Hello,

We sell toys under our own brand and have them built under contract. For next year we want a small voice-controlled toy robot for children of three and up. It drives about indoors, obeys short spoken commands, talks, plays music and dances. It records a message when its chest is pressed, and it answers a touch on the top or either side of its head. Its eyes light up. It should look like a big-headed little astronaut with life-support gear on its back.

We plan 200,000 a year over all colours and languages. A new colour or language must not need new tools.

The robot itself has to stay within 105 mm wide, 100 mm deep and 135 mm high, and weigh no more than 350 g with its cells. It runs at 4.5 V from three AAA cells (IEC R03, 10.5 x 44.5 mm at most) and should draw about 2 W in play.

On smooth floors it should do at least 0.12 m/s on fresh cells, forwards and backwards, and turn on the spot. It must not topple when it starts, stops or reverses by itself on the level, nor when it stands on an 8 degree slope, whichever way it faces.

Children will hold it back and twist whatever turns, and nothing inside may break. It must pass EN 71-1, including drops from 0.85 m, EN 62115 and ASTM F963. Nothing that a child can grip may come off under a pull of 67 N. Cells may be reached only with a tool, and the fastener must stay with the toy.

The shop price is about 30 euros, so we can pay 8 euros ex works, packed. How and where the pieces are made is up to you.

Regards,
Product management

**Design reasoning**

Directions: x to the robot's right, y forward, z up from the floor; the wheel axis lies above y = 0.

**1. What the floor and the child ask**
- Driving, at the 350 g limit: 0.34 N to roll (a tenth of the weight), 0.48 N to climb 8 degrees and 0.21 N to accelerate at 0.6 m/s². Together about 1 N.
- Handling: a 67 N pull, a twisted wheel, a 0.85 m drop.
- Cost: 8 euros leaves room for two motors and little else that moves. Head and arms stay unpowered, and it dances on its wheels.

**2. Three points on the floor**
- Two wheels of 52 mm, each with its own motor, steer by speed difference. A trailing roller carries the back.
- A steered axle also needs two motors, one to drive and one to steer, and cannot turn on the spot. A further support in front would stop forward tipping, but on an uneven floor four points can lift a driven wheel. Three always touch.
- The treads run 76 mm apart and the roller 36.5 mm behind. With the centre of mass 9 mm behind the axle, the roller carries 3.0 N x 9/36.5 = 0.74 N. It can skid sideways in turns, so it needs no swivel.

**3. Keeping it off its face**
- Forward is the weak direction: 9 mm of support, against about 20 mm sideways. With the centre of mass about 50 mm up, it tips at atan(9/50) = 10 degrees, or at 9.81 x 9/50 = 1.8 m/s².
- The cells stand upright in the back, 24 mm behind the axle. In the head they would leave about 6 mm of support at 55 mm height, or about 6 degrees: too little.
- A steel counterweight of about 30 g fills the upper part of the backpack. Without it the support shrinks to about 6 mm, and it tips near 7 degrees.
- The processor ramps both motors over 0.25 s: 0.15/0.25 = 0.6 m/s², or 0.7 from the motors' free speed of 9000 rpm. It pauses 0.15 s before reversing.

**4. From 7500 rpm to a walking pace**
- Size 130 brushed motors are cheap and run at 4.5 V. End to end, their 38 mm shafts need 76 mm, but the body is 65.4 mm wide. They lie side by side in one frame, facing opposite ways.
- Four spur stages of 10:34 teeth, module 0.5, give 3.4⁴ = 133.6. The wheel turns at 56 rpm: 0.15 m/s. Three stages would give 0.52 m/s, and a 0.25 s stop from that (2.1 m/s²) would tip it.
- A worm is shorter, but at about 40% efficiency against 66% it costs more of the 2 W, and it may lock when a child pushes the toy.
- Torque: 0.45 mN m x 133.6 x 0.66 = 40 mN m per wheel, so 3.1 N for both against the 1 N needed.
- All stages share 11 mm centres. The gears alternate between a fixed pin and the axle line, so one compound gear serves six places.
- A slip clutch in each wheel protects the teeth. Three acetal arms ride over 54 notches at about 0.18 N m, above the 0.15 N m stall torque. The last teeth then see 0.18/0.0085 = 21 N.
- Axles run in plain acetal bores; ball bearings would spend money on a load of about 1 N per wheel. A collar on the axle takes an outward pull.

**5. One seam that holds axles and arms**
- The body splits at y = 0. The seam closes on the gear case's bearing sleeves and the arms' hooked pegs, so neither needs screws.
- Two screws close the neck. Two long ones enter through the open lowest exhaust pipes and draw rear body, front body and lower grille together.
- The arms are PC, which bears about 60 MPa. A 67 N outward pull, 28 mm along the arm, gives 67 x 28/38 mm³ = 49 MPa in the peg. That is above what plain ABS bears and close to the limit of PC-ABS.
- The hands are bonded over 7 mm wrists, where the same pull gives up to 67 x 16.5/29 mm³ = 38 MPa. A 6 mm wrist has only 17 mm³ and would see 65 MPa, too much even for PC: a child could pull a hand off.

**6. A head full of electronics**
- Drive and cells fill the body, so the 64 x 34 mm main board goes in the head. The head closes round a neck that is not round, which keeps it facing forward and passes the wires.
- The speaker sits inside the back of the head. The microphone sits in the chest, about 87 mm away, in a silicone sleeve against motor noise.
- Copper foils under the crown and ear pads sense touch. Two LEDs shine through a smoked face; a black film keeps each to a round spot.

**7. Cells behind a screw that stays**
- The three cells sit in a holder that pulls out downwards. The battery cover keeps it in and also carries the roller.
- A waisted M2 screw hangs in the cover when undone. It turns in a brass insert, since it is used at every change of cells.

**8. The astronaut's gear and the colours**
- A soft ribbed hose and two chromed exhaust clusters make the life-support look.
- The body colour lies in six kinds of moulding: both body halves, head shell, head frame, wheel domes and battery cover. The microphone bar has an accent colour of its own. Language is data in the main board's memory.

**9. Making it at 200,000 a year**
- Shells and trim: injection-moulded ABS, walls of mostly 2 mm, drafted from the seams. A tool of, say, 20,000 euros adds 10 cents a toy in the first year.
- Gears, gear case, clutch hubs, roller: moulded acetal, for low friction.
- Face and arms: moulded PC. Hose: moulded TPE. Treads and microphone sleeve: compression-moulded rubber and silicone.
- Light film and touch foils: cut from sheet. Cell springs: coiled wire. Contacts: stamped strip, nickel plated. Axles: cold-headed wire. Counterweight: pressed and sintered, which forms its pockets without machining.
- Bought: motors, speaker, microphone, switches, connectors, LEDs, pins, E-rings, insert, screws.

**10. Wires that cannot be swapped**
- Supply leads are 26 AWG, the others 30 AWG. Those of cells, motors and chest run up through the neck.
- The six sockets differ in series or number of ways, so no two plugs can be swapped.
- Speaker and crown leads hang in loops, so the head shell can stand off while they are plugged in.

**Assembly**
1. Rear body: insert, exhausts, counterweight, power switch, battery bay with its clips.
2. Drive: motors, pinions, pins, gears, axles, covers; lay it in the rear body.
3. Front body: microphone, button, chest board, arms; close it, then fit the lower grille.
4. Head frame: film, face, eye board, main board. Set it on the neck, plug in, add the ears.
5. Head shell with speaker and crown pad; four screws from behind; push in the hose.
6. Wheels, E-rings, then the bonded domes that cover them.
7. Loaded cell holder, then the cover with its roller.

For service, the cover gives access to the cells. Four screws open the head, once the hose's upper end is pulled out; it may then need a new hose. The wheels are not meant to come off again.

**Check against the brief**
- Size: met, 95 x 90 x 122 mm against 105 x 100 x 135.
- Mass: met, 305 g with cells against 350.
- 4.5 V from three AAA cells: met. About 2 W: to be tested.
- Speed: met by calculation, 0.15 m/s on fresh cells against 0.12, either way. It falls as they run down, and moves are timed without encoders, so distances shrink too.
- Turning on the spot: met; at equal friction the treads' 2.3 N x 38 mm outweighs the roller's 0.74 N x 36.5 mm.
- Own starts, stops and reversals on the level: met by calculation, at most 0.7 against 1.8 m/s². An abrupt stop against an obstacle can still tip it forward, the price of having no front support. Facing down 8 degrees only about 0.4 m/s² remains, so it may tip if it brakes there, until the ramp is stretched to 0.6 s (0.18/0.6 = 0.3).
- Standing on 8 degrees: to be tested; 10 calculated.
- Forced wheels: clutch torque, and the output gears' grip on their axles, to be tested. On plain seats 2 mm long that grip is about 27 MPa x 19 mm² x 0.2 x 1.5 mm = 0.15 N m, less after creep; to exceed the clutch's 0.18 they need a knurl. Held wheels stall the motors at 1.2 A, which may not trip the 1.1 A fuse: a stall cut-off must be added.
- 67 N pull, drops and the three standards: to be tested. The arms have the least margin: an outward pull brings their pegs to 49 MPa, against about 60 for PC. The elbow's sharp inside corner, a notch left out of that sum, needs a radius and its own sum. The bond of the hands must hold in the same test. The hose hangs on soft barbs: their hold must be worked out, and they must grow if it is under 67 N.
- Cells behind a tool, screw retained: met; its 2 mm thread can't drop through the 1.7 mm hole.
- Voice, sound, recording, touch and eyes: microphone, speaker, button, foils and LEDs provided; the main board's chips are not drawn, and recognition is to be tested.
- Colours and languages without new tools: met, by dyed plastic and stored data.
- 8 euros: not costed; to be priced before release. Two plain motors, shared gears, plain bearings, and a fixed head and arms serve it.
- Floor clearance is under 2 mm at the drum's sides, so carpet will drag.

design.py (build123d, millimetres) builds the pieces and their assembly, and ends with product, the parts list, where each made piece names the folder of its shop programs. Its other words: bodies: what moves as one, the first standing still; joins: how the copies of a body hold; joints: a tree, each at 0 in the pose drawn; holds_by: the pair that keeps a setting, or hand, or load; stops: copies that meet at the end of a range; couples: gears, screws, belts and cables; rolls: how it runs on the floor; cables: drawn only; order: each copy with the way it comes from, and how far; show: about six seconds of the product at work; along: threaded on before the wire is fixed; yearly: how many are made in a year; spec: the ratings, loads, sizes and flows of such a product; drives: what moves each axis. Part 1 of 3:

FILE: design.py
"""AT-Robot, a voice-controlled toy robot on two driven wheels and a roller. It faces +y; the wheel axis lies above y = 0."""

import functools
import math

from build123d import *


# ---- shells in general
WALL = 2.0
LAP, LAP_PLAY = 1.5, 0.1  # stepped seams
DRAFT = 0.7
BOND, SEAM_GAP = 0.04, 0.1  # glue lines
SCREW_D, SCREW_L, LONG_SCREW_L, CHIN_SCREW_L = 2.2, 6.5, 8, 13  # thread-forming screws
PILOT_D, PILOT_DEPTH, CLEAR_D, COUNTERBORE_D, BOSS_D, FLANGE = 1.75, 5.8, 2.5, 4.8, 4.6, 1.6

# ---- head. Rows from the face to the back: y, half width, bottom, top, fullness above and below the waist
HEAD_ROWS = [(34, 41.2, 60, 120, 4.7, 3.5), (19, 41.9, 58.5, 121.7, 4.6, 3.5), (3, 42.4, 58, 120.8, 4.2, 3.5),
             (-13, 41.6, 58.6, 119.8, 4.2, 3.5), (-28, 39.6, 59.3, 117, 4, 3.4), (-39, 36.6, 62.3, 109, 3.7, 3.2),
             (-44.3, 28.6, 68, 102, 3.4, 3), (-46.5, 14, 76, 93, 2.9, 2.8), (-46.8, 4, 81, 87, 2.5, 2.5)]
HEAD_WAIST_Z = 84
HEAD_SEAM_Y, BROW_SEAM_Y, STEP_Z, STEP_RISE = 3, 19.5, 104, 2.3
CREASE_Y, RIM_Y, RIM_INSET, FACE_INSET = 25, 28, 1.4, 2.7
FLOOR_Y, MASK_Y, MASK_T = 22.4, 24.1, 0.25  # wall behind the face
FLOOR_WINDOWS = [(0, 105, 31, 16), (0, 76, 31, 20), (0, 91, 20, 20), (-29.5, 80, 10, 12), (29.5, 80, 10, 12), (-29.5, 101, 10, 7), (29.5, 101, 10, 7)]  # x, z, width, height: they keep the face light
FACE_Y, FACE_R, FACE_T = 29.4, 330, 1.5
EYE_X, EYE_Z, EYE_D = 24.5, 91.5, 4.2
WELLS, WELL_D, WELL_FLOOR_D, WELL_END_Y = [(s * x, z) for x, z in ((26.6, 110), (30.8, 68.3)) for s in (-1, 1)], 5.2, 4.45, 1
EAR_Z, EAR_D, EAR_NECK_D, EAR_SEAT_X, EAR_INNER_X, EAR_TIP_X, EAR_FLOOR_X = 85.3, 25.4, 22, 41.1, 39.2, 43.9, 41.4
CROWN_Y, CROWN_L, CROWN_W, CROWN_SEAT_Z, CROWN_CEILING_Z = 6.5, 27, 9, 119, 117.7
GRILLE_Z, GRILLE_L, GRILLE_W, GRILLE_SEAT_Y, GRILLE_T, GRILLE_BEVEL_Y = 92, 30.5, 9.6, -43.9, 1.4, -45.3
GRILLE_HOLE_D, GRILLE_PITCH, GRILLE_ROW = 1.5, 2.63, 2.3
MARK_Z, MARK_W, MARK_H = 104.5, 6.6, 4.8
CHEEK_Y, CHEEK_Z, CHEEK_L, CHEEK_W = 10.5, 66, 5, 2
SPEAKER_Z, SPEAKER_D, SPEAKER_Y, SPEAKER_H, MAGNET_D, CLAMP_X = 93, 28, -37.6, 5, 14, 19.5

# ---- body. Rows from the middle to a wheel: x, front, back, bottom, top, fullness above in front, above behind, below behind
BODY_ROWS = [(0, 25.2, 35.6, 4.5, 74, 1.9, 5.5, 2.7), (11, 25.1, 35, 4.2, 74, 1.9, 5.5, 2.7), (20, 24.8, 32.8, 3.1, 73, 1.9, 4.8, 2.5),
             (26, 24.5, 29.2, 2.2, 67, 1.9, 3.2, 2.2), (28.7, 24.4, 26, 1.8, 53.5, 2, 2.2, 2.1), (30.5, 24.4, 24.8, 1.6, 50.6, 2, 2, 2),
             (33, 24.4, 24.4, 1.6, 50.4, 2, 2, 2), (36, 24.4, 24.4, 1.6, 50.4, 2, 2, 2)]
AXLE_Z, BODY_HALF, DECK_Z, DECK_R = 26, 32.7, 57.5, 200
NECK_HALF, NECK_FRONT, NECK_BACK, NECK_TOP, NECK_R = 21.6, 9, -32.1, 68, 4
LUG_X, LUG_Z, LUG_D, LUG_T, CHIN_LUG_T = 24, 65.2, 4.8, 2.8, 5
NECK_FALL, BACK_REST_X, FRONT_REST_X, REST_TOP = 2, 10, 17, 70.5  # the head rests on the neck's rim at four ribs
PACK_BOTTOM, PACK_TOP, PACK_HALF_LOW, PACK_HALF_HIGH, PACK_BACK, PACK_CROWN_Z, PACK_CROWN_R, PACK_R = 5.3, 45.6, 19.1, 16.9, -44, 22, 55, 4
COVER_HALF, COVER_TOP, COVER_FRONT, COVER_PLAY, GROOVE_H, TONGUE_HALF, TONGUE_Z, TONGUE_GROOVE = 19.6, 27, -17.1, 0.15, 1.4, 4.4, 23.2, 0.6
COVER_SCREW_Y, TAB_W, TAB_Z, SILL_T, SILL_TOP, KEY_X, KEY_Z = -13.8, 7.4, 11.6, 1.5, 14.4, 12.5, 10.5
CAPTIVE_D, CAPTIVE_L, CAPTIVE_THREAD, CAPTIVE_SEAT_Z, CAPTIVE_FLANGE, INSERT_D, INSERT_L, INSERT_BOSS_TOP = 2, 8, 3, 6.7, 1.3, 3, 3, 16.6  # M2 cover screw and its insert
INSERT_HEAD_D, INSERT_HEAD_T = 4.8, 0.5  # the cover's tab bears on the insert's head, on both sides of its channel
WAIST_D, WAIST_HOLE_D, CHANNEL_W = 1.45, 1.7, 2.1  # the screw is driven through the cover's tight hole once, and then hangs in it by its waist
SWITCH_X, SWITCH_Y, SWITCH_Z = -11.8, -9.6, 7.4
SWITCH_L, SWITCH_W, SWITCH_H, SWITCH_TRAVEL, SWITCH_PITCH, SWITCH_PIN_L, KNOB_W, KNOB_H = 12.7, 6.7, 6.4, 2.2, 4.7, 4, 3.9, 5  # SS12D10
DIMPLE_AT, DIMPLE_D = (9, -11), 4.6
PIPE_X, PIPES, PIPE_D, PIPE_TIP_D, PIPE_BORE = 24.7, [(11.3, -33.3), (19.6, -34.9), (27.9, -36.4)], 7.5, 6.5, 4.7  # z, y of the mouth
PIPE_SEAT_Y, PIPE_FLANGE = -27.5, 1.2  # the top pipe is screwed on from inside
BUTTON_Z, BUTTON_W, BUTTON_H, BUTTON_TRAVEL = 45, 30, 19, 0.25
BUTTON_PLAY, BUTTON_STOP, BUTTON_DEPTH, BUTTON_FOOT_X = 0.35, 0.6, 5.45, 3.7  # free play outward, and the way in until its feet meet the board
BUTTON_FACE = [(25.9, 34), (24.2, 45), (19.7, 56)]  # y, z
BAR_Z, BAR_L, BAR_W, BAR_SEAT_Y = 32.2, 9.6, 2.2, 24
MIC_Z, MIC_D, MIC_H, MIC_Y, SLEEVE_D, SLEEVE_LIP, SLEEVE_SQUEEZE = 29.6, 6, 2.7, 21.4, 8, 1, 0.2
CHIN_TOP, CHIN_HALF, CHIN_R, SLOTS, SLOT_PITCH, SLOT_W, SLOT_Z, SLOT_H = 15.6, 29, 8, 12, 3.3, 1.6, 9.6, 4.6
ARM_X, ARM_Z, ARM_DROOP, ARM_REACH, SHOULDER_D, ELBOW_D, WRIST_Y, HAND_D, HAND_L, WRIST_D, HAND_WALL = 28.8, 56.2, 5, 4, 8.2, 7.2, 11.5, 9, 18.5, 7, 1.5
ARM_KEY_T, ARM_KEY_W, ARM_KEY_L, ARM_KEY_DROP, ARM_HOOK = 4.4, 7.8, 9.4, 1, 1.5
HOSE_Y, HOSE_Z, HOSE_R, HOSE_D, HOSE_CORE_D, HOSE_RIBS, HOSE_FROM, HOSE_TO = -35.3, 55.3, 20.4, 8.2, 6.9, 25, 43, -63
HOSE_ENDS = [(70.3, -43, 12), (36.5, -41.2, 11.2)]  # z, y of the seat, collar
COLLAR_HEIGHTS = (8, 3.4)
HOSE_NECK_D, HOSE_SEAT_T, BARB_D, BARB_LENGTH, BARB_FLAT = 7, 1.8, 10.4, 3.6, 4.2

# ---- wheels and roller
WHEEL_D, WHEEL_IN_X, TREAD_X, TREAD_W, TREAD_RIBS, RIB_H, TREAD_R, RIM_D = 52, 34, 35, 6, 64, 0.5, 0.9, 47
TREAD_STRETCH = 0.8  # on its bore
DOME_D, DOME_H, DOME_WALL, HUB_D, HUB_X = 50.2, 6.5, 1.8, 8, 33.1
LENS_AT, LENS_L = 18.3, 25
ROLLER_Y, ROLLER_D, ROLLER_W, ROLLER_PIN_L, SLOT_HALF, CHEEK_X, CHEEK_END_Y = -36.5, 18, 11.6, 18, 7.3, 6.3, -41.3
ROLLER_CROWN, ROLLER_GROOVES, ROLLER_GROOVE_H, WINDOW_W, WINDOW_H, WINDOW_Y = 0.4, 48, 0.15, 2.3, 4, -38.9
ROLLER_WEB, THRUST_H, PIN_WAY_D = 1.8, 0.5, 2.3

# ---- a slip clutch in each wheel: three arms of 1.9 N/mm ride over a ring of notches at 0.18 N m
WEB_X, NOTCH_IN_R, NOTCH_OUT_R, NOTCH_TOP, NOTCH_H, NOTCHES = 35.7, 17.6, 20.4, 36.8, 0.9, 54
STAR_X, STAR_T, STAR_ARMS, STAR_ARM_W, STAR_PRELOAD, STAR_SLEEVE_D, STAR_FROM, STAR_TO = 37.1, 1.3, 3, 4.2, 0.3, 5.6, 32.75, 41.9
WHEEL_CLIP, CLIP_PLAY = (2, 5, 0.4), 0.1  # E-ring to JIS B 2805, for a shaft of 2.5: groove, outside, thickness

# ---- drive: two 130 motors, each with four spur stages of 10 to 34 teeth
MODULE, PINION_Z, GEAR_Z, SHIFT, BACKLASH = 0.5, 10, 34, 0.35, 0.1
CENTRES = MODULE * (PINION_Z + GEAR_Z) / 2
STAGE, CASE_TILT = GEAR_Z / PINION_Z, 20
MOTOR_AT = (CENTRES * math.cos(math.radians(60)), CENTRES * math.sin(math.radians(60)))
MOTOR_D, MOTOR_FLATS, MOTOR_L, NOSE_D, NOSE_H, TAIL_H, SHAFT_L, SHAFT_OUT = 20.1, 15.1, 25, 6.15, 1.7, 2.3, 38, 9.4  # size 130, as FA-130
MOTOR_FACE, CASE_HALF, CASE_WALL, CASE_EAR, GEAR_ROOM_R, GEAR_ROOM_END, COVER_END = 12.9, 14.5, 1.3, 18.8, 9.4, 27.4, 28.8
CASE_SCREWS = [(-13.3, 0), (13, 13.3)]
GEAR_START, GEAR_STEP, GEAR_W, PINION_W, OUTPUT_W, GEAR_PLAY = 14.9, 3, 1.8, 2.1, 3.7, 0.1
PIN_D, PIN_L, PIN_FROM, RUN = 2, 20, 9.2, 0.12
AXLE_D, AXLE_FLATS, AXLE_FROM, AXLE_TO, AXLE_PLAY, BEARING_D, PIN_BOSS_D = 3, 2.5, 12.8, 43.6, 0.15, 7, 5
COLLAR_X, COLLAR_D, COLLAR_T, FLATS_X, GROOVE_X = GEAR_START + 4 * GEAR_STEP, 4.6, 0.9, BODY_HALF - 0.2, STAR_TO + 0.1

# ---- three AAA cells (IEC R03: 10.5 x 44.5 at most) in a holder that pulls out below
CELL_D, CELL_L, CELL_PITCH, SPRING_L, SPRING_D, SPRING_WIRE, CONTACT_T, CLIP_T = 10.3, 44.3, 11, 4, 6, 0.5, 0.4, 0.3
HOLDER_WALL, HOLDER_HALF, HOLDER_DEPTH, HOLDER_Y, HOLDER_BOTTOM = 1.2, 17.5, 11.9, -18, 21.1
PIP_D, PIP_H, RUNNER_H, RAIL_X = 3, 0.8, 0.8, 16.3  # an embossed pip on each flat contact reaches even a short plus cap
HOLDER_ROOM = (CELL_L + SPRING_L + PIP_H) / 2 + CONTACT_T
HOLDER_Z, CELL_AT = HOLDER_BOTTOM + HOLDER_WALL + HOLDER_ROOM, HOLDER_WALL + CELL_D / 2 + 0.05
BAY_Y, BAY_WALL, BAY_SCREW_X, BAY_SCREW_Z, CLIP_BOSS_H = -17.05, 1.3, 22.3, 45, 5.3

# ---- counterweight in the backpack: it brings the centre of mass 9 mm behind the wheels
WEIGHT_Y, WEIGHT_BACK_Y, WEIGHT_SEAT_Y, WEIGHT_BOTTOM, WEIGHT_TOP, WEIGHT_HALF_LOW, WEIGHT_HALF_HIGH = -30.1, -39.8, -33.7, 21.5, 43.2, 15.6, 14.45
WEIGHT_SCREW_X, WEIGHT_SCREW_Z, GUIDE_X, GUIDE_Z, GUIDE_T = 10.4, 31.5, 13.7, 25.2, 1.8

# ---- boards
MAIN_L, MAIN_W, MAIN_T, MAIN_Y, MAIN_Z, MAIN_HOLES = 64, 34, 1.6, 8.6, 89, [(x, z) for x in (-20, 20) for z in (-13, 13)]
SMALL_T, BOARD_HOLE_D, BOARD_CORNER_R = 1.2, 2.4, 2
EYE_BOARD_L, EYE_BOARD_W, EYE_BOARD_Y, EYE_SCREW_X = 60, 12, 14.6, 14
CHEST_L, CHEST_W, CHEST_Y, CHEST_Z, CHEST_SCREW_X, TACT_H = 46, 10.6, 13.4, 46.2, 19.5, 5

SUB, CUT_TO = Mode.SUBTRACT, Mode.INTERSECT
BOTH = (-1, 1)


# ================================================================ helpers
def lean(length, degrees=DRAFT):
    return abs(length) * math.tan(math.radians(degrees))


def across(y):
    """The plane at y with its sketch in x and z; it extrudes toward the back."""
    return Plane.XZ.offset(-y)


def rod(a, b, d, end_d=None):
    """A cylinder, or a cone, from a to b."""
    way = Vector(b) - Vector(a)
    plane = Plane(a, z_dir=way)
    plane = Plane(a, x_dir=plane.x_dir + plane.y_dir * 0.6, z_dir=way)
    if end_d is None:
        return Solid.make_cylinder(d / 2, way.length, plane)
    return Solid.make_cone(d / 2, end_d / 2, way.length, plane)


def post(x, z, tip_y, root_y, d, draft=0.6):
    """A drafted boss or cored hole along y, d across at its narrow end."""
    return rod((x, tip_y, z), (x, root_y, z), d, d + 2 * lean(root_y - tip_y, draft))


def tapping_hole(mouth, way, depth):
    """The drafted pilot hole of a thread-forming screw, with its lead-in."""
    at = lambda t: Vector(mouth) + Vector(way) * t
    d = PILOT_D + 0.04
    return rod(at(0), at(depth), d, d - 2 * lean(depth, 0.6)).fuse(rod(at(0), at(0.3), d + 0.6, d - 0.1))


def pilot(x, z, mouth_y, way, depth=PILOT_DEPTH):
    return tapping_hole((x, mouth_y, z), (0, way, 0), depth)


def block(x0, x1, y0, y1, z0, z1):
    (x0, x1), (y0, y1), (z0, z1) = sorted((x0, x1)), sorted((y0, y1)), sorted((z0, z1))
    return Solid.make_box(x1 - x0, y1 - y0, z1 - z0, Plane((x0, y0, z0)))


def rib(x0, x1, z0, z1, tip_y, root_y, draft=0.6):
    """A rib or pocket along y that has these sizes at its tip and grows toward its root."""
    (x0, x1), (z0, z1) = sorted((x0, x1)), sorted((z0, z1))
    ends = [(tip_y, 0), (root_y, lean(root_y - tip_y, draft))]
    return Solid.make_loft([Wire.make_polygon([(x0 - g, y, z0 - g), (x1 + g, y, z0 - g), (x1 + g, y, z1 + g), (x0 - g, y, z1 + g)]) for y, g in ends], True)


def pillar(x0, x1, y0, y1, z0, z1):
    """A rib along z that has these sizes at its root, z0."""
    (x0, x1), (y0, y1) = sorted((x0, x1)), sorted((y0, y1))
    ends = [(z0, 0), (z1, lean(z1 - z0, 0.6))]
    return Solid.make_loft([Wire.make_polygon([(x0 + g, y0 + g, z), (x1 - g, y0 + g, z), (x1 - g, y1 - g, z), (x0 + g, y1 - g, z)]) for z, g in ends], True)


def oblong(plane, length, width, depth, turn=0, taper=0):
    with BuildPart() as part:
        with BuildSketch(plane):
            SlotOverall(length, width, rotation=turn)
        extrude(amount=depth, taper=taper)
    return part.part


def blend(rows, t):
    """The row at t of the fair curve that the rows control."""
    k = min(max(int(t), 0), len(rows) - 2)
    f = t - k
    rows = [[2 * a - b for a, b in zip(rows[0], rows[1])], *rows, [2 * a - b for a, b in zip(rows[-1], rows[-2])]]
    weights = ((1 - f) ** 3, 3 * f ** 3 - 6 * f * f + 4, -3 * f ** 3 + 3 * f * f + 3 * f + 1, f ** 3)
    return [sum(w * v for w, v in zip(weights, column)) / 6 for column in zip(*rows[k:k + 4])]


def full_circle(angle, n):
    """A point of the unit superellipse: n = 2 is round, 6 nearly square."""
    c, s = math.cos(angle), math.sin(angle)
    r = (abs(c) ** n + abs(s) ** n) ** (-1 / n)
    return r * c, r * s


def closed_curve(points):
    return Wire([Edge.make_spline(points, periodic=True, parameters=list(range(len(points) + 1)))])


def skin(point, stations, wall, axis, start, count=40):
    """The loft through the sections point(t, angle), set in by wall; its two ends are flat and square to axis."""
    sections, e = [], 0.02
    for t in stations:
        ring = []
        for a in (math.radians(start) + k * math.tau / count for k in range(count)):
            normal = (point(t + e, a) - point(t - e, a)).cross(point(t, a + e) - point(t, a - e)).normalized()
            ring.append(point(t, a) + normal * wall)
        if t in (stations[0], stations[-1]):
            level = sum(p.dot(axis) for p in ring) / count
            ring = [p + axis * (level - p.dot(axis)) for p in ring]
        sections.append(closed_curve(ring))
    return Solid.make_loft(sections)


# ================================================================ the skin of head and body
def head_point(t, angle, inset=0):
    y, half, bottom, top, above, below = blend(HEAD_ROWS, t)
    u, v = full_circle(angle, above if math.sin(angle) > 0 else below)
    return Vector(u * (half - inset), y, HEAD_WAIST_Z + v * ((top - HEAD_WAIST_Z if v > 0 else HEAD_WAIST_Z - bottom) - inset))


@functools.cache
def head(wall):
    return skin(head_point, [0.2 + 7.8 * k / 19 for k in range(20)], wall, Vector(0, 1, 0), -93)


def head_top():
    """The height of the crown at the brow seam."""
    return head_point((HEAD_ROWS[0][0] - BROW_SEAM_Y) / (HEAD_ROWS[0][0] - HEAD_ROWS[1][0]), math.pi / 2).Z


def face_outline(inset, count=40):
    """The outline of the face in x and z, set in from the head's crease."""
    t = (HEAD_ROWS[0][0] - CREASE_Y) / (HEAD_ROWS[0][0] - HEAD_ROWS[1][0])
    return [(p.X, p.Z) for p in (head_point(t, math.radians(-80) + k * math.tau / count, inset) for k in range(count))]


def face_prism(y0, inset0, y1, inset1):
    return Solid.make_loft([closed_curve([Vector(x, y, z) for x, z in face_outline(inset)]) for y, inset in ((y0, inset0), (y1, inset1))], True)


def before_head_seam(lap=0):
    """All that lies in front of the head's stepped seam, and lap behind it."""
    with BuildPart() as part:
        with BuildSketch(Plane.YZ):
            Polygon((HEAD_SEAM_Y - lap, 20), (70, 20), (70, 160), (BROW_SEAM_Y - lap, 160), (BROW_SEAM_Y - lap, STEP_Z + 2 * STEP_RISE + 0.4 * lap),
                    (BROW_SEAM_Y - 1.7 - 0.5 * lap, STEP_Z + STEP_RISE + 0.9 * lap), (HEAD_SEAM_Y - lap, STEP_Z + 0.85 * lap), align=None)
        extrude(amount=80, both=True)
    return part.part


def body_point(t, angle):
    rows = [(-r[0], *r[1:]) for r in BODY_ROWS[:0:-1]] + BODY_ROWS
    x, front, back, bottom, top, chest, shoulder, rump = blend(rows, t)
    ahead, above = math.cos(angle) > 0, math.sin(angle) > 0
    u, v = full_circle(angle, (chest if above else 2.1) if ahead else (shoulder if above else rump))
    return Vector(-x, u * (front if ahead else back), AXLE_Z + v * (top - AXLE_Z if above else AXLE_Z - bottom))


@functools.cache
def belly(wall):
    return skin(body_point, [0.3 + 13.4 * k / 32 for k in range(33)], -wall, Vector(1, 0, 0), 100, 36)


@functools.cache
def torso(wall):
    """The belly between its two flat sides and under the hollow deck, all drafted from the seam."""
    with BuildPart() as part:
        for y in (-50, -0.4, 40):
            half, deck = BODY_HALF - wall - lean(y + 0.4), DECK_Z - wall - lean(y + 0.4)
            rise = DECK_R - math.sqrt(DECK_R ** 2 - half ** 2)
            with BuildSketch(across(y)):
                with BuildLine():
                    Polyline((-half, deck + rise), (-half, -5), (half, -5), (half, deck + rise))
                    ThreePointArc((half, deck + rise), (0, deck), (-half, deck + rise))
                make_face()
        loft(ruled=True)
        add(belly(wall), mode=CUT_TO)
    return part.part


@functools.cache
def pack(wall):
    """The backpack: a tapered box with a crowned back."""
    with BuildPart() as part:
        for y in (-8 - wall, -50):
            g = wall - math.copysign(lean(y + 20), y + 20)
            with BuildSketch(across(y)) as outline:
                Polygon((-PACK_HALF_LOW + g, PACK_BOTTOM - 0.2 + g), (PACK_HALF_LOW - g, PACK_BOTTOM - 0.2 + g),
                        (PACK_HALF_HIGH - g, PACK_TOP + 0.2 - g), (-PACK_HALF_HIGH + g, PACK_TOP + 0.2 - g), align=None)
                fillet(outline.vertices(), PACK_R + 0.8 - wall)
        loft(ruled=True)
        with Locations((0, PACK_BACK + PACK_CROWN_R, PACK_CROWN_Z)):
            Sphere(PACK_CROWN_R - wall, mode=CUT_TO)
        fillet(part.faces().sort_by(Axis.Y)[0].edges(), PACK_R - 0.6 - wall)
    return part.part


def neck_prism(inset, z0, z1):
    with BuildPart() as part:
        with BuildSketch(Plane.XY.offset(z0)) as plan:
            side = [(NECK_HALF - inset - lean(y + 0.4, 0.5), y) for y in (NECK_BACK + inset, -0.4, NECK_FRONT - inset)]
            Polygon(*side, *[(-x, y) for x, y in side[::-1]], align=None)
            fillet(plan.vertices().filter_by(lambda v: abs(v.Y) > 1), NECK_R - inset)
        extrude(amount=z1 - z0)
    return part.part


def neck_rim(y):
    return NECK_TOP - lean(y + 0.4, NECK_FALL)


def neck(wall, over=0):
    with BuildPart() as part:
        with BuildSketch(Plane.YZ):
            Polygon((-40, 45), (20, 45), *[(y, neck_rim(y) + over) for y in (20, -0.4, -40)], align=None)
        extrude(amount=30, both=True)
        add(neck_prism(wall, 52, 80), mode=CUT_TO)
    return part.part


@functools.cache
def hull(wall, over=0):
    return torso(wall).fuse(pack(wall), neck(wall, over))


# ================================================================ head
def neck_notch():
    return neck_prism(-0.15, 40, 67)


def ear_notch(side, reach=60):
    centre = lambda x: (side * x, HEAD_SEAM_Y, EAR_Z)
    return rod(centre(36), centre(reach), EAR_NECK_D + 0.2).fuse(rod(centre(EAR_SEAT_X), centre(EAR_SEAT_X + 0.08), EAR_NECK_D + 0.2, EAR_D + 0.2),
                                                                 rod(centre(EAR_SEAT_X + 0.08), centre(reach), EAR_D + 0.2))


def crown_pocket(play=0.0, height=8):
    return oblong(Plane((0, CROWN_Y, CROWN_SEAT_Z)), CROWN_L + 2 * play, CROWN_W + 2 * play, height)


def cheek_slot(side, reach=12):
    plane = Plane((side * 35.6, CHEEK_Y, CHEEK_Z), x_dir=(0, 1, 0), z_dir=(side, 0, 0))
    return oblong(plane, CHEEK_L, CHEEK_W, reach)


def barb_flats(play=0.0):
    """What lies between the flats of the hose's two barbs."""
    (upper, _, _), (lower, _, _) = HOSE_ENDS
    return block(-9, 9, -50, 0, lower + BARB_FLAT + play, upper - BARB_FLAT - play)


def barb_room(z, seat_y, grow=0.0, start=0.0):
    inner = seat_y + HOSE_SEAT_T
    return rod((0, inner - start, z), (0, inner + 6, z), BARB_D + 0.8 + 2 * grow, BARB_D + 1 + 2 * grow) - barb_flats(0.4 + grow)


def hose_socket(z, seat_y, collar):
    return rod((0, seat_y, z), (0, seat_y - 8, z), collar + 0.3, collar + 0.6).fuse(rod((0, seat_y, z), (0, seat_y + HOSE_SEAT_T, z), HOSE_NECK_D + 0.1), barb_room(z, seat_y))


def neck_rest(x, tip_y, wall_y, root_y):
    """A rib in the head that reaches over the neck's wall and stands on its rim."""
    foot = rib(x - 0.55, x + 0.55, 55, REST_TOP, tip_y, root_y)
    return foot - block(x - 2, x + 2, 0, wall_y, 50, neck_rim(tip_y) + 0.04)


def make_head_shell():
    hose_z, hose_y, collar = HOSE_ENDS[0]
    with BuildPart() as inside:
        for x, z in WELLS:
            add(post(x, z, WELL_END_Y, -45, WELL_FLOOR_D + 2.5))
        add(post(0, hose_z, hose_y + HOSE_SEAT_T, -48, collar + 3))
        add(rib(-GRILLE_L / 2 - 1.4, GRILLE_L / 2 + 1.4, GRILLE_Z - GRILLE_W / 2 - 1.4, GRILLE_Z + GRILLE_W / 2 + 1.4, GRILLE_SEAT_Y + 1.3, -48))
        with BuildPart():  # speaker seat
            add(post(0, SPEAKER_Z, SPEAKER_Y + 2, -48, SPEAKER_D + 2.4))
            add(post(0, SPEAKER_Z, -49, SPEAKER_Y, SPEAKER_D - 1.8), mode=SUB)
            add(post(0, SPEAKER_Z, SPEAKER_Y, 0, SPEAKER_D + 0.2), mode=SUB)
        for s in BOTH:
            add(post(s * CLAMP_X, SPEAKER_Z, SPEAKER_Y + SPEAKER_H, -48, BOSS_D))
            add(rib(s * (NECK_HALF + 0.4), s * (NECK_HALF + 1.8), 55, LUG_Z - LUG_D / 2 - 0.1, 0, -36))  # rail under the neck's lug
            add(neck_rest(s * BACK_REST_X, NECK_BACK + WALL - 0.2, NECK_BACK - 0.15, -46))
        add(rib(-CROWN_L / 2 - 1.4, CROWN_L / 2 + 1.4, CROWN_CEILING_Z, 125, CROWN_Y + CROWN_W / 2 + 1.4, -20))
        add(head(WALL / 2 + 0.3), mode=CUT_TO)
    with BuildPart() as pad:  # the swelling round the hose
        for y, w, top, r in ((-48, 19.6, 79.6, 7), (-30, 22.6, 82.6, 8.5)):
            with BuildSketch(across(y)), Locations((0, (top + 55) / 2)):
                RectangleRounded(w, top - 55, r)
        loft(ruled=True)
        add(Pos(0, -0.7, 0) * head(0), mode=CUT_TO)
    with BuildPart() as mark:
        with BuildSketch(across(-38)):
            Polygon((-MARK_W / 2, MARK_Z), (0, MARK_Z - MARK_H), (MARK_W / 2, MARK_Z), align=None)
        extrude(amount=10)
        add(Pos(0, 0.7, 0) * head(0), mode=SUB)
    with BuildPart() as part:
        add(head(0))
        add(before_head_seam(), mode=SUB)
        add(pad.part)
        add(head(WALL), mode=SUB)
        add(before_head_seam(LAP + LAP_PLAY) & head(WALL / 2 - LAP_PLAY / 2), mode=SUB)
        add(inside.part)
        for x, z in WELLS:
            add(rod((x, WELL_END_Y - FLANGE, z), (x, -46, z), WELL_FLOOR_D, WELL_D + 0.2), mode=SUB)
            add(rod((x, WELL_END_Y, z), (x, -2, z), CLEAR_D), mode=SUB)
        add(oblong(across(GRILLE_SEAT_Y).shift_origin((0, GRILLE_SEAT_Y, GRILLE_Z)), GRILLE_L + 0.2, GRILLE_W + 0.2, 5), mode=SUB)
        add(oblong(across(GRILLE_BEVEL_Y).shift_origin((0, GRILLE_BEVEL_Y, GRILLE_Z)), GRILLE_L + 0.2, GRILLE_W + 0.2, 3, taper=-25), mode=SUB)
        add(oblong(across(-42).shift_origin((0, -42, GRILLE_Z)), SPEAKER_D - 3, GRILLE_W - 2.4, 3), mode=SUB)
        add([mark.part, rod((0, -42.7, MARK_Z - 1.8), (0, -46, MARK_Z - 1.8), 1.2)], mode=SUB)
        add([hose_socket(*HOSE_ENDS[0]), neck_notch(), crown_pocket(0.1)], mode=SUB)
        for s in BOTH:
            add([ear_notch(s), pilot(s * CLAMP_X, SPEAKER_Z, SPEAKER_Y + SPEAKER_H, -1, 10.2)], mode=SUB)
    return part.part


def make_head_frame():
    main_bosses = [(x, MAIN_Z + z) for x, z in MAIN_HOLES]
    eye_bosses = [(s * EYE_SCREW_X, EYE_Z) for s in BOTH]
    room = skin(lambda t, angle: head_point(t, angle, 0.25 * (2.1 - t)), [0.2 + 0.4 * k for k in range(7)], WALL, Vector(0, 1, 0), -93)  # drafted toward the face
    with BuildPart() as ties:
        for x, z in WELLS:
            add(rib(x - 0.55, x + 0.55, z, z + math.copysign(14, z - HEAD_WAIST_Z), HEAD_SEAM_Y + 1 if z < STEP_Z else BROW_SEAM_Y - 1, FLOOR_Y + 0.5))
        add([neck_rest(s * FRONT_REST_X, NECK_FRONT - WALL + 0.2, NECK_FRONT + 0.15, FLOOR_Y + 0.5) for s in BOTH])
        add(head(WALL - 0.4), mode=CUT_TO)
    with BuildPart() as part:
        add(head(0))
        add(face_prism(CREASE_Y - 1.5, -0.7, RIM_Y, RIM_INSET).fuse(block(-60, 60, -10, CREASE_Y - 1.5, 40, 140)), mode=CUT_TO)
        add(block(-70, 70, -20, 30, 30, 150) - before_head_seam() - (before_head_seam(LAP) & head(WALL / 2 + LAP_PLAY / 2)), mode=SUB)
        add(room & block(-60, 60, -15, FLOOR_Y, 40, 140), mode=SUB)
        add(face_prism(MASK_Y, FACE_INSET, RIM_Y + 1, FACE_INSET - 0.07), mode=SUB)
        add(ties.part)
        for spots, tip in ((WELLS, WELL_END_Y), (main_bosses, MAIN_Y), (eye_bosses, EYE_BOARD_Y + SMALL_T)):
            add([post(x, z, tip, FLOOR_Y + 0.5, BOSS_D) for x, z in spots])
            add([pilot(x, z, tip, 1, PILOT_DEPTH + 1) for x, z in spots], mode=SUB)
        add([post(x, z, tip + PILOT_DEPTH + 2.4, MASK_Y + 1, 2.2) for spots, tip in ((WELLS, WELL_END_Y), (main_bosses, MAIN_Y)) for x, z in spots], mode=SUB)  # cored from under the mask
        add(neck_notch(), mode=SUB)
        for s in BOTH:
            add(block(s * 30, s * 50, -5, HEAD_SEAM_Y, EAR_Z - 13.5, EAR_Z + 13.5), mode=SUB)  # the lip stops short of the ear
            add(post(s * EYE_X, EYE_Z, EYE_BOARD_Y + SMALL_T + 1.5, FLOOR_Y + 0.5, 7.6))  # tube round the LED
            add([ear_notch(s), cheek_slot(s), post(s * EYE_X, EYE_Z, MASK_Y + 1, EYE_BOARD_Y, 5.3)], mode=SUB)
        with BuildSketch(across(MASK_Y + 1)):
            for x, z, width, height in FLOOR_WINDOWS:
                with Locations((x, z)):
                    RectangleRounded(width, height, 2)
        extrude(amount=MASK_Y + 1.5 - FLOOR_Y, mode=SUB)
    return part.part


MASK_INSET = FACE_INSET + 0.3


def make_light_mask():  # black film with a hole for each eye
    with BuildPart() as part:
        add(face_prism(MASK_Y, MASK_INSET, MASK_Y + MASK_T, MASK_INSET))
        add([rod((s * EYE_X, 20, EYE_Z), (s * EYE_X, 27, EYE_Z), EYE_D) for s in BOTH], mode=SUB)
    return part.part


def face_crown(wall):
    return Pos(0, FACE_Y - FACE_R, 90) * Solid.make_sphere(FACE_R - wall)


def make_face_panel():
    back = MASK_Y + MASK_T
    with BuildPart() as part:
        add(face_prism(back, FACE_INSET + SEAM_GAP, FACE_Y + 1, FACE_INSET + SEAM_GAP + 0.07) & face_crown(0))
        add(face_prism(back - 1, FACE_INSET + FACE_T, FACE_Y + 1, FACE_INSET + FACE_T + 0.1) & face_crown(FACE_T), mode=SUB)
    return part.part


def make_crown_pad():
    with BuildPart() as part:
        add(crown_pocket())
        add(Pos(0, 0, 0.1) * head(0), mode=CUT_TO)
    return part.part


def make_ear_pad():
    """Along z, which is the robot's x; its groove lies in the head's seam."""
    r, neck_r, inner_r, rim = EAR_D / 2, EAR_NECK_D / 2, EAR_NECK_D / 2 - 1.3, EAR_SEAT_X + 0.9
    with BuildPart() as part:
        with BuildSketch(Plane.XZ):
            with BuildLine():
                Polyline((0, EAR_TIP_X), (0, EAR_FLOOR_X), (inner_r, EAR_FLOOR_X), (inner_r + 0.05, EAR_INNER_X - 1.1), (neck_r + 1.2, EAR_INNER_X - 1.1),
                         (neck_r + 1.2, EAR_INNER_X - 0.06), (neck_r, EAR_INNER_X), (neck_r, EAR_SEAT_X), (r, EAR_SEAT_X + 0.08), (r, rim))
                TangentArc((0, EAR_TIP_X), (r, rim), tangent=(1, 0))
            make_face()
        revolve(axis=Axis.Z)
    return part.part


def make_head_grille():
    holes = [((k - (n - 1) / 2) * GRILLE_PITCH, row * GRILLE_ROW) for row, n in ((-1, 9), (0, 10), (1, 9)) for k in range(n)]
    with BuildPart() as part:
        with BuildSketch():
            SlotOverall(GRILLE_L, GRILLE_W)
        extrude(amount=GRILLE_T)
        chamfer(part.faces().sort_by(Axis.Z)[-1].edges(), 0.3)
        with Locations(*holes):
            Hole(GRILLE_HOLE_D / 2)
    return part.part


def make_speaker_clamp():
    with BuildPart() as part:
        with BuildSketch():
            SlotOverall(2 * CLAMP_X + 7, 7)
        extrude(amount=FLANGE)
        with Locations((0, 0, FLANGE)):
            Box(2 * CLAMP_X - 7, 1.1, 2.4, align=(Align.CENTER, Align.CENTER, Align.MIN))
        with GridLocations(2 * CLAMP_X, 0, 2, 1):
            Hole(CLEAR_D / 2)
    return part.part


# ================================================================ body
def beyond_y(y, way):
    return block(-70, 70, y, way * 90, -30, 120)


def cover_opening(play=0.0, back=-70):
    """What the battery cover takes of the body: its lower back, less the backpack's tongue."""
    with BuildPart() as part:
        for y in (COVER_FRONT - play, back):
            g = lean(y - COVER_FRONT, 0.6) - play
            x, top, t, z = COVER_HALF + g, COVER_TOP - 0.25 + g, TONGUE_HALF + 0.25 - g, TONGUE_Z - 0.25 + g
            with BuildSketch(across(y)):
                Polygon((-x, -20), (x, -20), (x, top), (t, top), (t, z), (-t, z), (-t, top), (-x, top), align=None)
        loft(ruled=True)
    return part.part


def tab_prism(grow, z0, z1):
    """The cover's screw tab, seen from below."""
    with BuildPart() as part:
        with BuildSketch(Plane.XY.offset(z0)):
            with Locations((0, COVER_SCREW_Y - 4)):
                SlotCenterToCenter(8, TAB_W + 2 * grow, rotation=90)
        extrude(amount=z1 - z0)
    return part.part


def arm_place(side):
    return Pos(side * ARM_X, 0, ARM_Z) * Rot(-ARM_DROOP, 0, 0) * Rot(0, 90 - side * 90, 0)


def arm_key(side, play=0.0, out=0.0):
    """The peg that the body's seam closes on, in the arm's frame; its end hooks down behind the shoulder's rib."""
    t, half = ARM_KEY_T / 2 + play, ARM_KEY_W / 2 + play
    edge = t - lean(half, ARM_DROOP + 1)
    with BuildPart() as part:
        for x, length, down in ((out, out + ARM_KEY_L, 0), (play - ARM_KEY_L, ARM_HOOK + 2 * play, ARM_HOOK)):
            section = [(0, t), (-half, edge), (-half - 0.04, ARM_KEY_DROP), (-half, -edge - down), (0, -t - down), (half, -edge - down), (half + 0.04, ARM_KEY_DROP), (half, edge)]
            with BuildSketch(Plane.YZ.offset(x)):
                Polygon(*[(side * u, side * (v - ARM_KEY_DROP)) for u, v in section], align=None)
            extrude(amount=-length)
    return part.part


def shoulder_rib(side, root_y):
    """It carries the inner end of the arm's peg."""
    x = ARM_X - ARM_KEY_L + 0.3
    return rib(side * x, side * (x + 1.5), ARM_Z - 4.6, DECK_Z + 3, 0, root_y, 0.5) - arm_place(side) * arm_key(side, 0.05, 2)


def seam_notches(side, reach=40):
    """Where the gear case's bearing and the arm pass through the seam."""
    return [rod((side * 29, 0, AXLE_Z), (side * reach, 0, AXLE_Z), BEARING_D + 0.2), arm_place(side) * arm_key(side, 0.05, 2),
            rod((side * ARM_X, 0, ARM_Z), (side * reach, 0, ARM_Z), SHOULDER_D + 0.4)]


def lug(side, y0, y1):
    plane = across(y1).shift_origin((side * (LUG_X - 1.6), y1, LUG_Z))
    return oblong(plane, LUG_D + 3.2, LUG_D, y1 - y0, taper=DRAFT) & block(side * (NECK_HALF - 0.7), side * 40, -40, 40, 40, 80)


@functools.cache
def body_shell():
    with BuildPart() as part:
        add(hull(0))
        add(hull(WALL, 4), mode=SUB)
        for s in BOTH:
            add(seam_notches(s), mode=SUB)
    return part.part


def switch_window(z0=-10):
    return block(SWITCH_X - 4.2, SWITCH_X + 4.2, SWITCH_Y - 2.3, SWITCH_Y + 2.3, z0, SWITCH_Z + 0.5)


def cover_pilot():
    """The seat of the heat-set insert with its head flush, and room beyond it for the screw's tip."""
    at = lambda z: (0, COVER_SCREW_Y, z)
    return rod(at(0), at(TAB_Z + INSERT_L), INSERT_D - 0.08).fuse(rod(at(0), at(TAB_Z + INSERT_HEAD_T), INSERT_HEAD_D + 0.2), rod(at(0), at(INSERT_BOSS_TOP - 1), CAPTIVE_D + 0.3))


def dimple(z0=-10):
    return rod((*DIMPLE_AT, z0), (*DIMPLE_AT, PACK_BOTTOM + 0.3), DIMPLE_D)


def make_rear_body():
    hose_z, hose_y, collar = HOSE_ENDS[1]
    (screw_z, _), (spigot_z, spigot_y), (pipe_z, _) = PIPES
    rail_y = HOLDER_Y - HOLDER_DEPTH - 0.15
    with BuildPart() as rails:  # the cell holder's side walls run on them
        for s in BOTH:
            with BuildSketch(Plane.YZ.offset(s * RAIL_X)):
                Polygon((rail_y - 1, COVER_TOP), (rail_y, COVER_TOP + 3), (rail_y, DECK_Z), (-35, DECK_Z), (-35, COVER_TOP), align=None)
            extrude(amount=HOLDER_HALF - RAIL_X, dir=(s, 0, 0))
    with BuildPart() as inside:
        add(block(0.2 - COVER_HALF, COVER_HALF - 0.2, COVER_FRONT - 1, COVER_FRONT + SILL_T, 0, SILL_TOP))
        add(rib(-TAB_W / 2 - 1.4, TAB_W / 2 + 1.4, 0, TAB_Z + 1.4, COVER_SCREW_Y + TAB_W / 2 + 1.4, COVER_FRONT))
        add([rib(-INSERT_D, INSERT_D, 0, INSERT_BOSS_TOP, COVER_SCREW_Y + INSERT_D, COVER_FRONT), rails.part])
        add(rib(SWITCH_X - SWITCH_L / 2 - 1, SWITCH_X + SWITCH_L / 2 + 1, 0, SWITCH_Z - lean(SWITCH_W + 0.4, 0.6), SWITCH_Y + SWITCH_W / 2 + 0.4, COVER_FRONT))
        add(post(0, hose_z, hose_y + HOSE_SEAT_T, -46, collar + 3))
        for s in BOTH:
            x = SWITCH_X + s * (SWITCH_L / 2 + 0.15)
            add(rib(x, x + s * 1.1, 0, SWITCH_Z + 3, SWITCH_Y + SWITCH_W / 2 + 0.4, COVER_FRONT))
            add([post(s * PIPE_X, screw_z, 0, -30, 6.8), post(s * PIPE_X, pipe_z, PIPE_SEAT_Y + PIPE_FLANGE, -34, 7)])
            add(post(s * BAY_SCREW_X, BAY_SCREW_Z, BAY_Y, -36, BOSS_D))
            add([shoulder_rib(s, -34) - block(-40, 40, -LAP - LAP_PLAY, 1, ARM_Z, 70), post(s * WEIGHT_SCREW_X, WEIGHT_SCREW_Z, WEIGHT_SEAT_Y, -44, BOSS_D)])
        add(rib(SWITCH_X - 4, SWITCH_X + 4, 0, SWITCH_Z + 1.2, SWITCH_Y - SWITCH_W / 2 - 0.1, COVER_FRONT))
        add(hull(WALL / 2 + 0.3), mode=CUT_TO)
    with BuildPart() as groove:
        for s in BOTH:
            add(block(s * (TONGUE_HALF + 0.05), s * 18.6, -50, -34, COVER_TOP - 1, COVER_TOP + GROOVE_H))
            add(block(s * (TONGUE_HALF - TONGUE_GROOVE), s * (TONGUE_HALF + 1), -50, -34, TONGUE_Z - 1, COVER_TOP + GROOVE_H))
        add(pack(0.7), mode=SUB)
    with BuildPart() as part:
        add(body_shell())
        add(beyond_y(0, 1), mode=SUB)
        add(beyond_y(-LAP - LAP_PLAY, 1) & hull(WALL / 2 - LAP_PLAY / 2, 4), mode=SUB)
        add(inside.part)
        for s in BOTH:
            add([lug(s, -8, 0), rib(s * (NECK_HALF - 0.7), s * (LUG_X + 0.3), LUG_Z - LUG_D / 2 + 0.15, LUG_Z - 1.1, -20, -8)])
            add(post(s * PIPE_X, spigot_z, spigot_y + 2.4, -27, PIPE_BORE - 0.2) - belly(0.5))  # spigot and screw seat of the exhaust
            add([post(s * PIPE_X, spigot_z, spigot_y + 3.8, -24, 2), post(s * PIPE_X, pipe_z, PIPE_SEAT_Y, -36, BOSS_D), rod((s * PIPE_X, -24, pipe_z), (s * PIPE_X, -30, pipe_z), CLEAR_D),
                 post(s * PIPE_X, pipe_z, PIPE_SEAT_Y + PIPE_FLANGE, -22, COUNTERBORE_D)], mode=SUB)
            add([rod((s * PIPE_X, -FLANGE, screw_z), (s * PIPE_X, -34, screw_z), 4.4, PIPE_BORE + 0.4), rod((s * PIPE_X, 0, screw_z), (s * PIPE_X, -3, screw_z), CLEAR_D)], mode=SUB)
            add([pilot(s * LUG_X, LUG_Z, 0, -1), pilot(s * BAY_SCREW_X, BAY_SCREW_Z, BAY_Y, -1, 11.5), pilot(s * WEIGHT_SCREW_X, WEIGHT_SCREW_Z, WEIGHT_SEAT_Y, -1)], mode=SUB)
            add(block(s * (KEY_X - 0.75), s * (KEY_X + 0.75), COVER_FRONT - 1, COVER_FRONT + SILL_T + 0.1, KEY_Z - 1.3, KEY_Z + 1.3), mode=SUB)
        add([cover_opening(), groove.part, hose_socket(*HOSE_ENDS[1])], mode=SUB)
        add([tab_prism(COVER_PLAY, -5, TAB_Z), cover_pilot(), switch_window(), dimple()], mode=SUB)
    return part.part


def chin_prism(play=0.0):
    """The outline of the lower grille, seen from the front."""
    with BuildPart() as part:
        for y in (-4, 30):
            g = lean(y - 20, 0.5) * (1 if y > 20 else -1) - play
            with BuildSketch(across(y)), Locations((0, CHIN_TOP - 20)):
                RectangleRounded(2 * (CHIN_HALF + g), 2 * (20 + g), CHIN_R + g)
        loft(ruled=True)
    return part.part


def chin_opening():
    """The opening for the lower grille, less the room of the lugs behind its posts."""
    return chin_prism() - [block(s * (PIPE_X - 4), s * 40, -5, CHIN_LUG_T, PIPES[0][0] - 4, PIPES[0][0] + 4) for s in BOTH]


def button_prism(y0, y1, grow=0.0):
    outline = [full_circle(0.3 + k * math.tau / 32, 3.6) for k in range(32)]
    ring = lambda y, g: closed_curve([Vector(u * (BUTTON_W / 2 + g), y, BUTTON_Z + v * (BUTTON_H / 2 + g)) for u, v in outline])
    return Solid.make_loft([ring(y0, grow + lean(y0 - 24)), ring(y1, grow - lean(y1 - 24))], True)


@functools.cache
def front_half():
    with BuildPart() as part:
        add(body_shell())
        add(beyond_y(0, -1) - (beyond_y(-LAP, 1) & hull(WALL / 2 + LAP_PLAY / 2, 4)), mode=SUB)
        for s in BOTH:  # the lip stops short of bearing and arm
            add([block(s * 29, s * 40, -5, 0, AXLE_Z - 4.5, AXLE_Z + 4.5), block(s * 19, s * 40, -5, 0, 49, 62)], mode=SUB)
    return part.part


def bar_prism(y0, y1, grow=0.0):
    return oblong(across(y1).shift_origin((0, y1, BAR_Z)), BAR_L + 2 * grow, BAR_W + 2 * grow, y1 - y0)


def lens_prism(plane, length, sag, other_sag, depth):
    with BuildPart() as part:
        with BuildSketch(plane):
            with BuildLine():
                SagittaArc((-length / 2, 0), (length / 2, 0), sag)
                SagittaArc((length / 2, 0), (-length / 2, 0), other_sag)
            make_face()
        extrude(amount=depth)
    return part.part


def make_front_body():
    pin_y, pin_z = CENTRES * math.cos(math.radians(CASE_TILT)), AXLE_Z + CENTRES * math.sin(math.radians(CASE_TILT))
    screw_z = PIPES[0][0]
    with BuildPart() as inside:
        add(post(0, MIC_Z, MIC_Y - MIC_H + 0.4, 27, SLEEVE_D + 2.2))
        for s in BOTH:
            add([post(s * CHEST_SCREW_X, CHEST_Z, CHEST_Y + SMALL_T, 26, BOSS_D), shoulder_rib(s, 22)])
            add([post(s * PIPE_X, screw_z, 0, CHIN_LUG_T, 5.4), rib(s * PIPE_X, s * 33, screw_z - 1, screw_z + 1, 0, 22)])  # lug between the rear body's post and the grille's
            for way in BOTH:  # fork for the gear case's pin boss
                z = pin_z + way * (PIN_BOSS_D / 2 + 0.18)
                add(rib(s * (COVER_END + 0.25), s * 33, z, z + way * 1.1, 6, 26))
        add(torso(WALL / 2 + 0.3), mode=CUT_TO)
    with BuildPart() as wings:  # the raised pads beside the button
        with BuildSketch(across(30)), Locations((0, BUTTON_Z - 0.5)):
            RectangleRounded(BUTTON_W + 5, 10, 3.5)
        extrude(amount=10)
        add(Pos(0, 0.35, 0) * belly(0), mode=CUT_TO)
        add(belly(0.5), mode=SUB)
    with BuildPart() as hollows:  # the scoop over the grille, and a nick at each side
        with BuildSketch(across(30)):
            with Locations((0, CHIN_TOP - 2)):
                RectangleRounded(30, 9.4, 4.5)
        extrude(amount=14)
        add([lens_prism(Plane((s * 26, 30, 22), x_dir=(0, 0, 1), z_dir=(0, -1, 0)), 8, 0.7, 0.7, 10) for s in BOTH])
        add(Pos(0, -0.6, 0) * belly(0), mode=SUB)
    with BuildPart() as part:
        add(front_half())
        add([wings.part, inside.part, *[lug(s, 0, LUG_T) for s in BOTH]])
        add([hollows.part, chin_opening(), button_prism(14.8, 30, 0.25), bar_prism(BAR_SEAT_Y, 28, BOND)], mode=SUB)
        add([rod((0, 10, MIC_Z), (0, MIC_Y + SLEEVE_LIP, MIC_Z), SLEEVE_D - SLEEVE_SQUEEZE), rod((0, 10, MIC_Z), (0, 23.2, MIC_Z), MIC_D - 1.2)], mode=SUB)
        add(block(-1.4, 1.4, 22, 26, BAR_Z - 1, BAR_Z), mode=SUB)
        for s in BOTH:
            add([pilot(s * CHEST_SCREW_X, CHEST_Z, CHEST_Y + SMALL_T, 1), *[rod((s * x, -1, z), (s * x, CHIN_LUG_T + 1, z), CLEAR_D) for x, z in ((LUG_X, LUG_Z), (PIPE_X, screw_z))]], mode=SUB)
    return part.part


def make_lower_grille():
    screw_z = PIPES[0][0]
    with BuildPart() as part:
        add(front_half())
        add([post(s * PIPE_X, screw_z, CHIN_LUG_T, 24, BOSS_D - 0.2) & belly(WALL / 2) for s in BOTH])
        add(chin_prism(SEAM_GAP), mode=CUT_TO)
        for k in range(SLOTS):
            plane = across(28).shift_origin(((k - (SLOTS - 1) / 2) * SLOT_PITCH, 28, SLOT_Z))
            add(oblong(plane, SLOT_H - (0.8 if k in (0, SLOTS - 1) else 0), SLOT_W - 0.25, 24, 90, -DRAFT), mode=SUB)
        add([pilot(s * PIPE_X, screw_z, CHIN_LUG_T, 1, 9.5) for s in BOTH], mode=SUB)
    return part.part


def button_crown(wall):
    """All behind the button's face, set back by wall."""
    face = [(y - wall, z) for y, z in BUTTON_FACE]
    with BuildPart() as part:
        with BuildSketch(Plane.YZ):
            with BuildLine():
                ThreePointArc(*face)
                Polyline(face[-1], (0, face[-1][1]), (0, face[0][1]), face[0])
            make_face()
        extrude(amount=25, both=True)
    return part.part

def make_chest_button():
    with BuildPart() as ears:  # they keep it in
        add(block(-BUTTON_W / 2 - 1.5, BUTTON_W / 2 + 1.5, 10, 30, BUTTON_Z - 4.5, BUTTON_Z + 4.5))
        add(Pos(0, -BUTTON_PLAY, 0) * belly(WALL), mode=CUT_TO)
    with BuildPart() as part:
        add(button_prism(12, 28) & button_crown(0))
        fillet(part.faces().filter_by(GeomType.CYLINDER).edges(), 0.8)
        add(ears.part)
        add([button_crown(BUTTON_DEPTH), button_prism(11, 28, -1.3) & button_crown(1.6)], mode=SUB)
        add(post(0, CHEST_Z, CHEST_Y + SMALL_T + TACT_H, 23, 2.2))
        add([rib(s * BUTTON_FOOT_X, s * (BUTTON_FOOT_X + 1.1), CHEST_Z - 1.1, CHEST_Z + 1.1, CHEST_Y + SMALL_T + BUTTON_STOP, 23) for s in BOTH])  # feet beside the switch
        add([Pos(x, 25.7, 39.3) * Solid.make_sphere(0.95) for x in (-4.2, 0, 4.2)], mode=SUB)
    return part.part


def make_microphone_bar():
    with BuildPart() as part:
        add(bar_prism(BAR_SEAT_Y, BAR_SEAT_Y + 1.5))
        fillet(part.faces().sort_by(Axis.Y)[-1].edges(), 0.4)
        add(block(-1.4, 1.4, 20, 30, BAR_Z - 2, BAR_Z - 0.5), mode=SUB)  # lets the sound in
    return part.part


def make_microphone_sleeve():
    r, bore_r = SLEEVE_D / 2, (MIC_D - SLEEVE_SQUEEZE) / 2
    return turned([(bore_r, -MIC_H), (r, -MIC_H), (r, SLEEVE_LIP - 0.3), (r - 0.3, SLEEVE_LIP), (bore_r - 0.7, SLEEVE_LIP), (bore_r - 0.7, 0), (bore_r, 0)])


def arm_bore():
    wide = rod((ARM_REACH, ARM_REACH, 0), (ARM_REACH, WRIST_Y + 4, 0), 3.7, 3.95)
    return wide.fuse(rod((ARM_REACH - 0.8, 0.6, 0), (ARM_REACH - 0.8, ARM_REACH + 1, 0), 1.9, 2))


def arm(side):
    """It leaves the shoulder along x and bends to y."""
    at = lambda y: (ARM_REACH, y, 0)
    with BuildPart() as part:
        with BuildSketch(Plane((0, 0, 0), x_dir=(0, 0, 1), z_dir=(1, 0, 0))):
            Circle(ELBOW_D / 2)
        revolve(axis=Axis((0, ARM_REACH, 0), (0, 0, 1)), revolution_arc=90)
        with BuildSketch(Plane(at(0), x_dir=(0, 0, 1), z_dir=(-1, 0, 0))):
            ring, spigot = HAND_D / 2 + 0.2, WRIST_D / 2 - BOND
            Polygon((0, ARM_REACH), (ELBOW_D / 2, ARM_REACH), (HAND_D / 2 - 0.2, WRIST_Y - 1.6), (ring, WRIST_Y - 1.2), (ring, WRIST_Y), (spigot, WRIST_Y),
                    (spigot, WRIST_Y + 3.7), (spigot - 0.3, WRIST_Y + 4), (0, WRIST_Y + 4), align=None)
        revolve(axis=Axis(at(0), (0, 1, 0)))
        add([rod((0, 0, 0), (0.9, 0, 0), SHOULDER_D), arm_key(side, 0, 0.9)])
        add(arm_bore(), mode=SUB)
    return part.part


def make_right_arm():
    return arm(1)


def make_left_arm():
    return arm(-1)


def make_hand():
    r, wall, socket_r = HAND_D / 2, HAND_WALL, WRIST_D / 2
    tip_r = r - lean(HAND_L - r)
    with BuildPart() as part:
        with BuildSketch(Plane.XZ):
            with BuildLine():
                Polyline((tip_r - wall, HAND_L - tip_r), (r - wall, 4.1), (socket_r, 4.1), (socket_r, 0.3), (socket_r + 0.3, 0), (r, 0), (tip_r, HAND_L - tip_r))
                CenterArc((0, HAND_L - tip_r), tip_r, 0, 90)
                CenterArc((0, HAND_L - tip_r), tip_r - wall, 0, 90)
                Line((0, HAND_L), (0, HAND_L - wall))
            make_face()
        revolve(axis=Axis.Z)
    return part.part


def exhaust():
    """Three mock pipes; the lowest is open, and leads to a body screw. The middle one sits on a spigot, and the top one is screwed on."""
    top_z, top_y = PIPES[-1]
    with BuildPart() as part:
        for k, (z, y) in enumerate(PIPES):
            outside = [(PIPE_TIP_D / 2 - 0.3, 0), (PIPE_TIP_D / 2, 0.3), (PIPE_TIP_D / 2, 1.4), (PIPE_D / 2 - 0.25, 1.4), (PIPE_D / 2 - 0.25, 2.2),
                       (PIPE_D / 2, 2.6), (PIPE_D / 2 + 0.3, 20), (PIPE_BORE / 2 + 0.15, 20)]
            bore = [(PIPE_BORE / 2, 0)] if k == 0 else [(PIPE_BORE / 2 - 0.06, 2.2), (0, 2.2), (0, 0.8), (PIPE_BORE / 2 - 0.3, 0.8), (PIPE_BORE / 2, 0)]
            with BuildSketch(Plane((PIPE_X, y, z), x_dir=(-0.8, 0, 0.6), z_dir=(-0.6, 0, -0.8))):
                Polygon(*outside, *bore, align=None)
            revolve(axis=Axis((PIPE_X, 0, z), (0, 1, 0)))
        for (z0, y0), (z1, _) in zip(PIPES, PIPES[1:]):
            add(rib(PIPE_X - 1.3, PIPE_X + 1.3, z0 + 3, z1 - 3, y0 + 2.4, -15))
        add(rod((PIPE_X, top_y + 2, top_z), (PIPE_X, -20, top_z), PIPE_BORE + 1))
        add(Pos(0, -BOND, 0) * belly(0), mode=SUB)
        add(post(PIPE_X, top_z, PIPE_SEAT_Y, top_y + 2.5, BOSS_D - 0.2))
        add(pilot(PIPE_X, top_z, PIPE_SEAT_Y, -1, PILOT_DEPTH + 0.4), mode=SUB)
    return part.part


def make_right_exhaust():
    return exhaust()


def make_left_exhaust():
    with BuildPart() as part:
        add(mirror(exhaust(), Plane.YZ, mode=Mode.PRIVATE))
    return part.part


def hose_bore(z, seat_y, high, reach=7):
    return post(0, z, seat_y - high + 2.6, seat_y + reach, 2)


def make_hose():
    pitch = (HOSE_TO - HOSE_FROM) / HOSE_RIBS
    steps = [(HOSE_FROM + 11, HOSE_CORE_D)]
    for k in range(HOSE_RIBS):
        steps += [(HOSE_FROM + (k + f) * pitch, d) for f, d in ((0, HOSE_CORE_D), (0.3, HOSE_D), (0.7, HOSE_D))]
    steps += [(HOSE_TO, HOSE_CORE_D), (HOSE_TO - 8, HOSE_CORE_D)]
    rings = []
    for angle, d in steps:
        c, s = math.cos(math.radians(angle)), math.sin(math.radians(angle))
        rings.append(Wire.make_circle(d / 2, Plane((0, HOSE_Y - HOSE_R * c, HOSE_Z + HOSE_R * s), x_dir=(1, 0, 0), z_dir=(0, s, c))))
    with BuildPart() as part:
        add(Solid.make_loft(rings, True))
        for (z, seat_y, collar), high in zip(HOSE_ENDS, COLLAR_HEIGHTS):
            r, neck_r, inner = collar / 2, HOSE_NECK_D / 2, HOSE_SEAT_T + 0.05
            add(block(-9, 9, seat_y, 0, z - 9, z + 9), mode=SUB)
            with BuildSketch(Plane((0, seat_y, z), x_dir=(1, 0, 0), z_dir=(0, 0, 1))):
                with BuildLine():
                    Polyline((r, -high * 0.45), (r, 0), (neck_r, 0), (neck_r, inner), (BARB_D / 2, inner), (BARB_D / 2, inner + 0.8), (neck_r - 0.4, inner + BARB_LENGTH),
                             (0, inner + BARB_LENGTH), (0, -high))
                    ThreePointArc((0, -high), (r * 0.72, -high * 0.86), (r, -high * 0.45))
                make_face()
            revolve(axis=Axis((0, 0, z), (0, 1, 0)))
            add([hose_bore(z, seat_y, high), barb_flats() & block(-9, 9, seat_y + 1, 0, z - 9, z + 9)], mode=SUB)
    return part.part


def roller_slot(grow=0.0):
    """The roller's room, open to the back and below."""
    front = ROLLER_Y + ROLLER_D / 2 + 0.8
    with BuildPart() as part:
        for y, top in ((front + grow, ROLLER_D - 2), (front - 3.5 + grow / 2, ROLLER_D + 1.3), (-31, ROLLER_D + 1.5), (-41, TONGUE_Z - 1.35), (-70, TONGUE_Z - 0.8)):
            with BuildSketch(across(y)), Locations((0, top - 25)):
                RectangleRounded(2 * (SLOT_HALF - 0.15 + lean(y - front - grow, 0.6) + grow), 2 * (25 + grow), 2 + grow)
        loft(ruled=True)
    return part.part
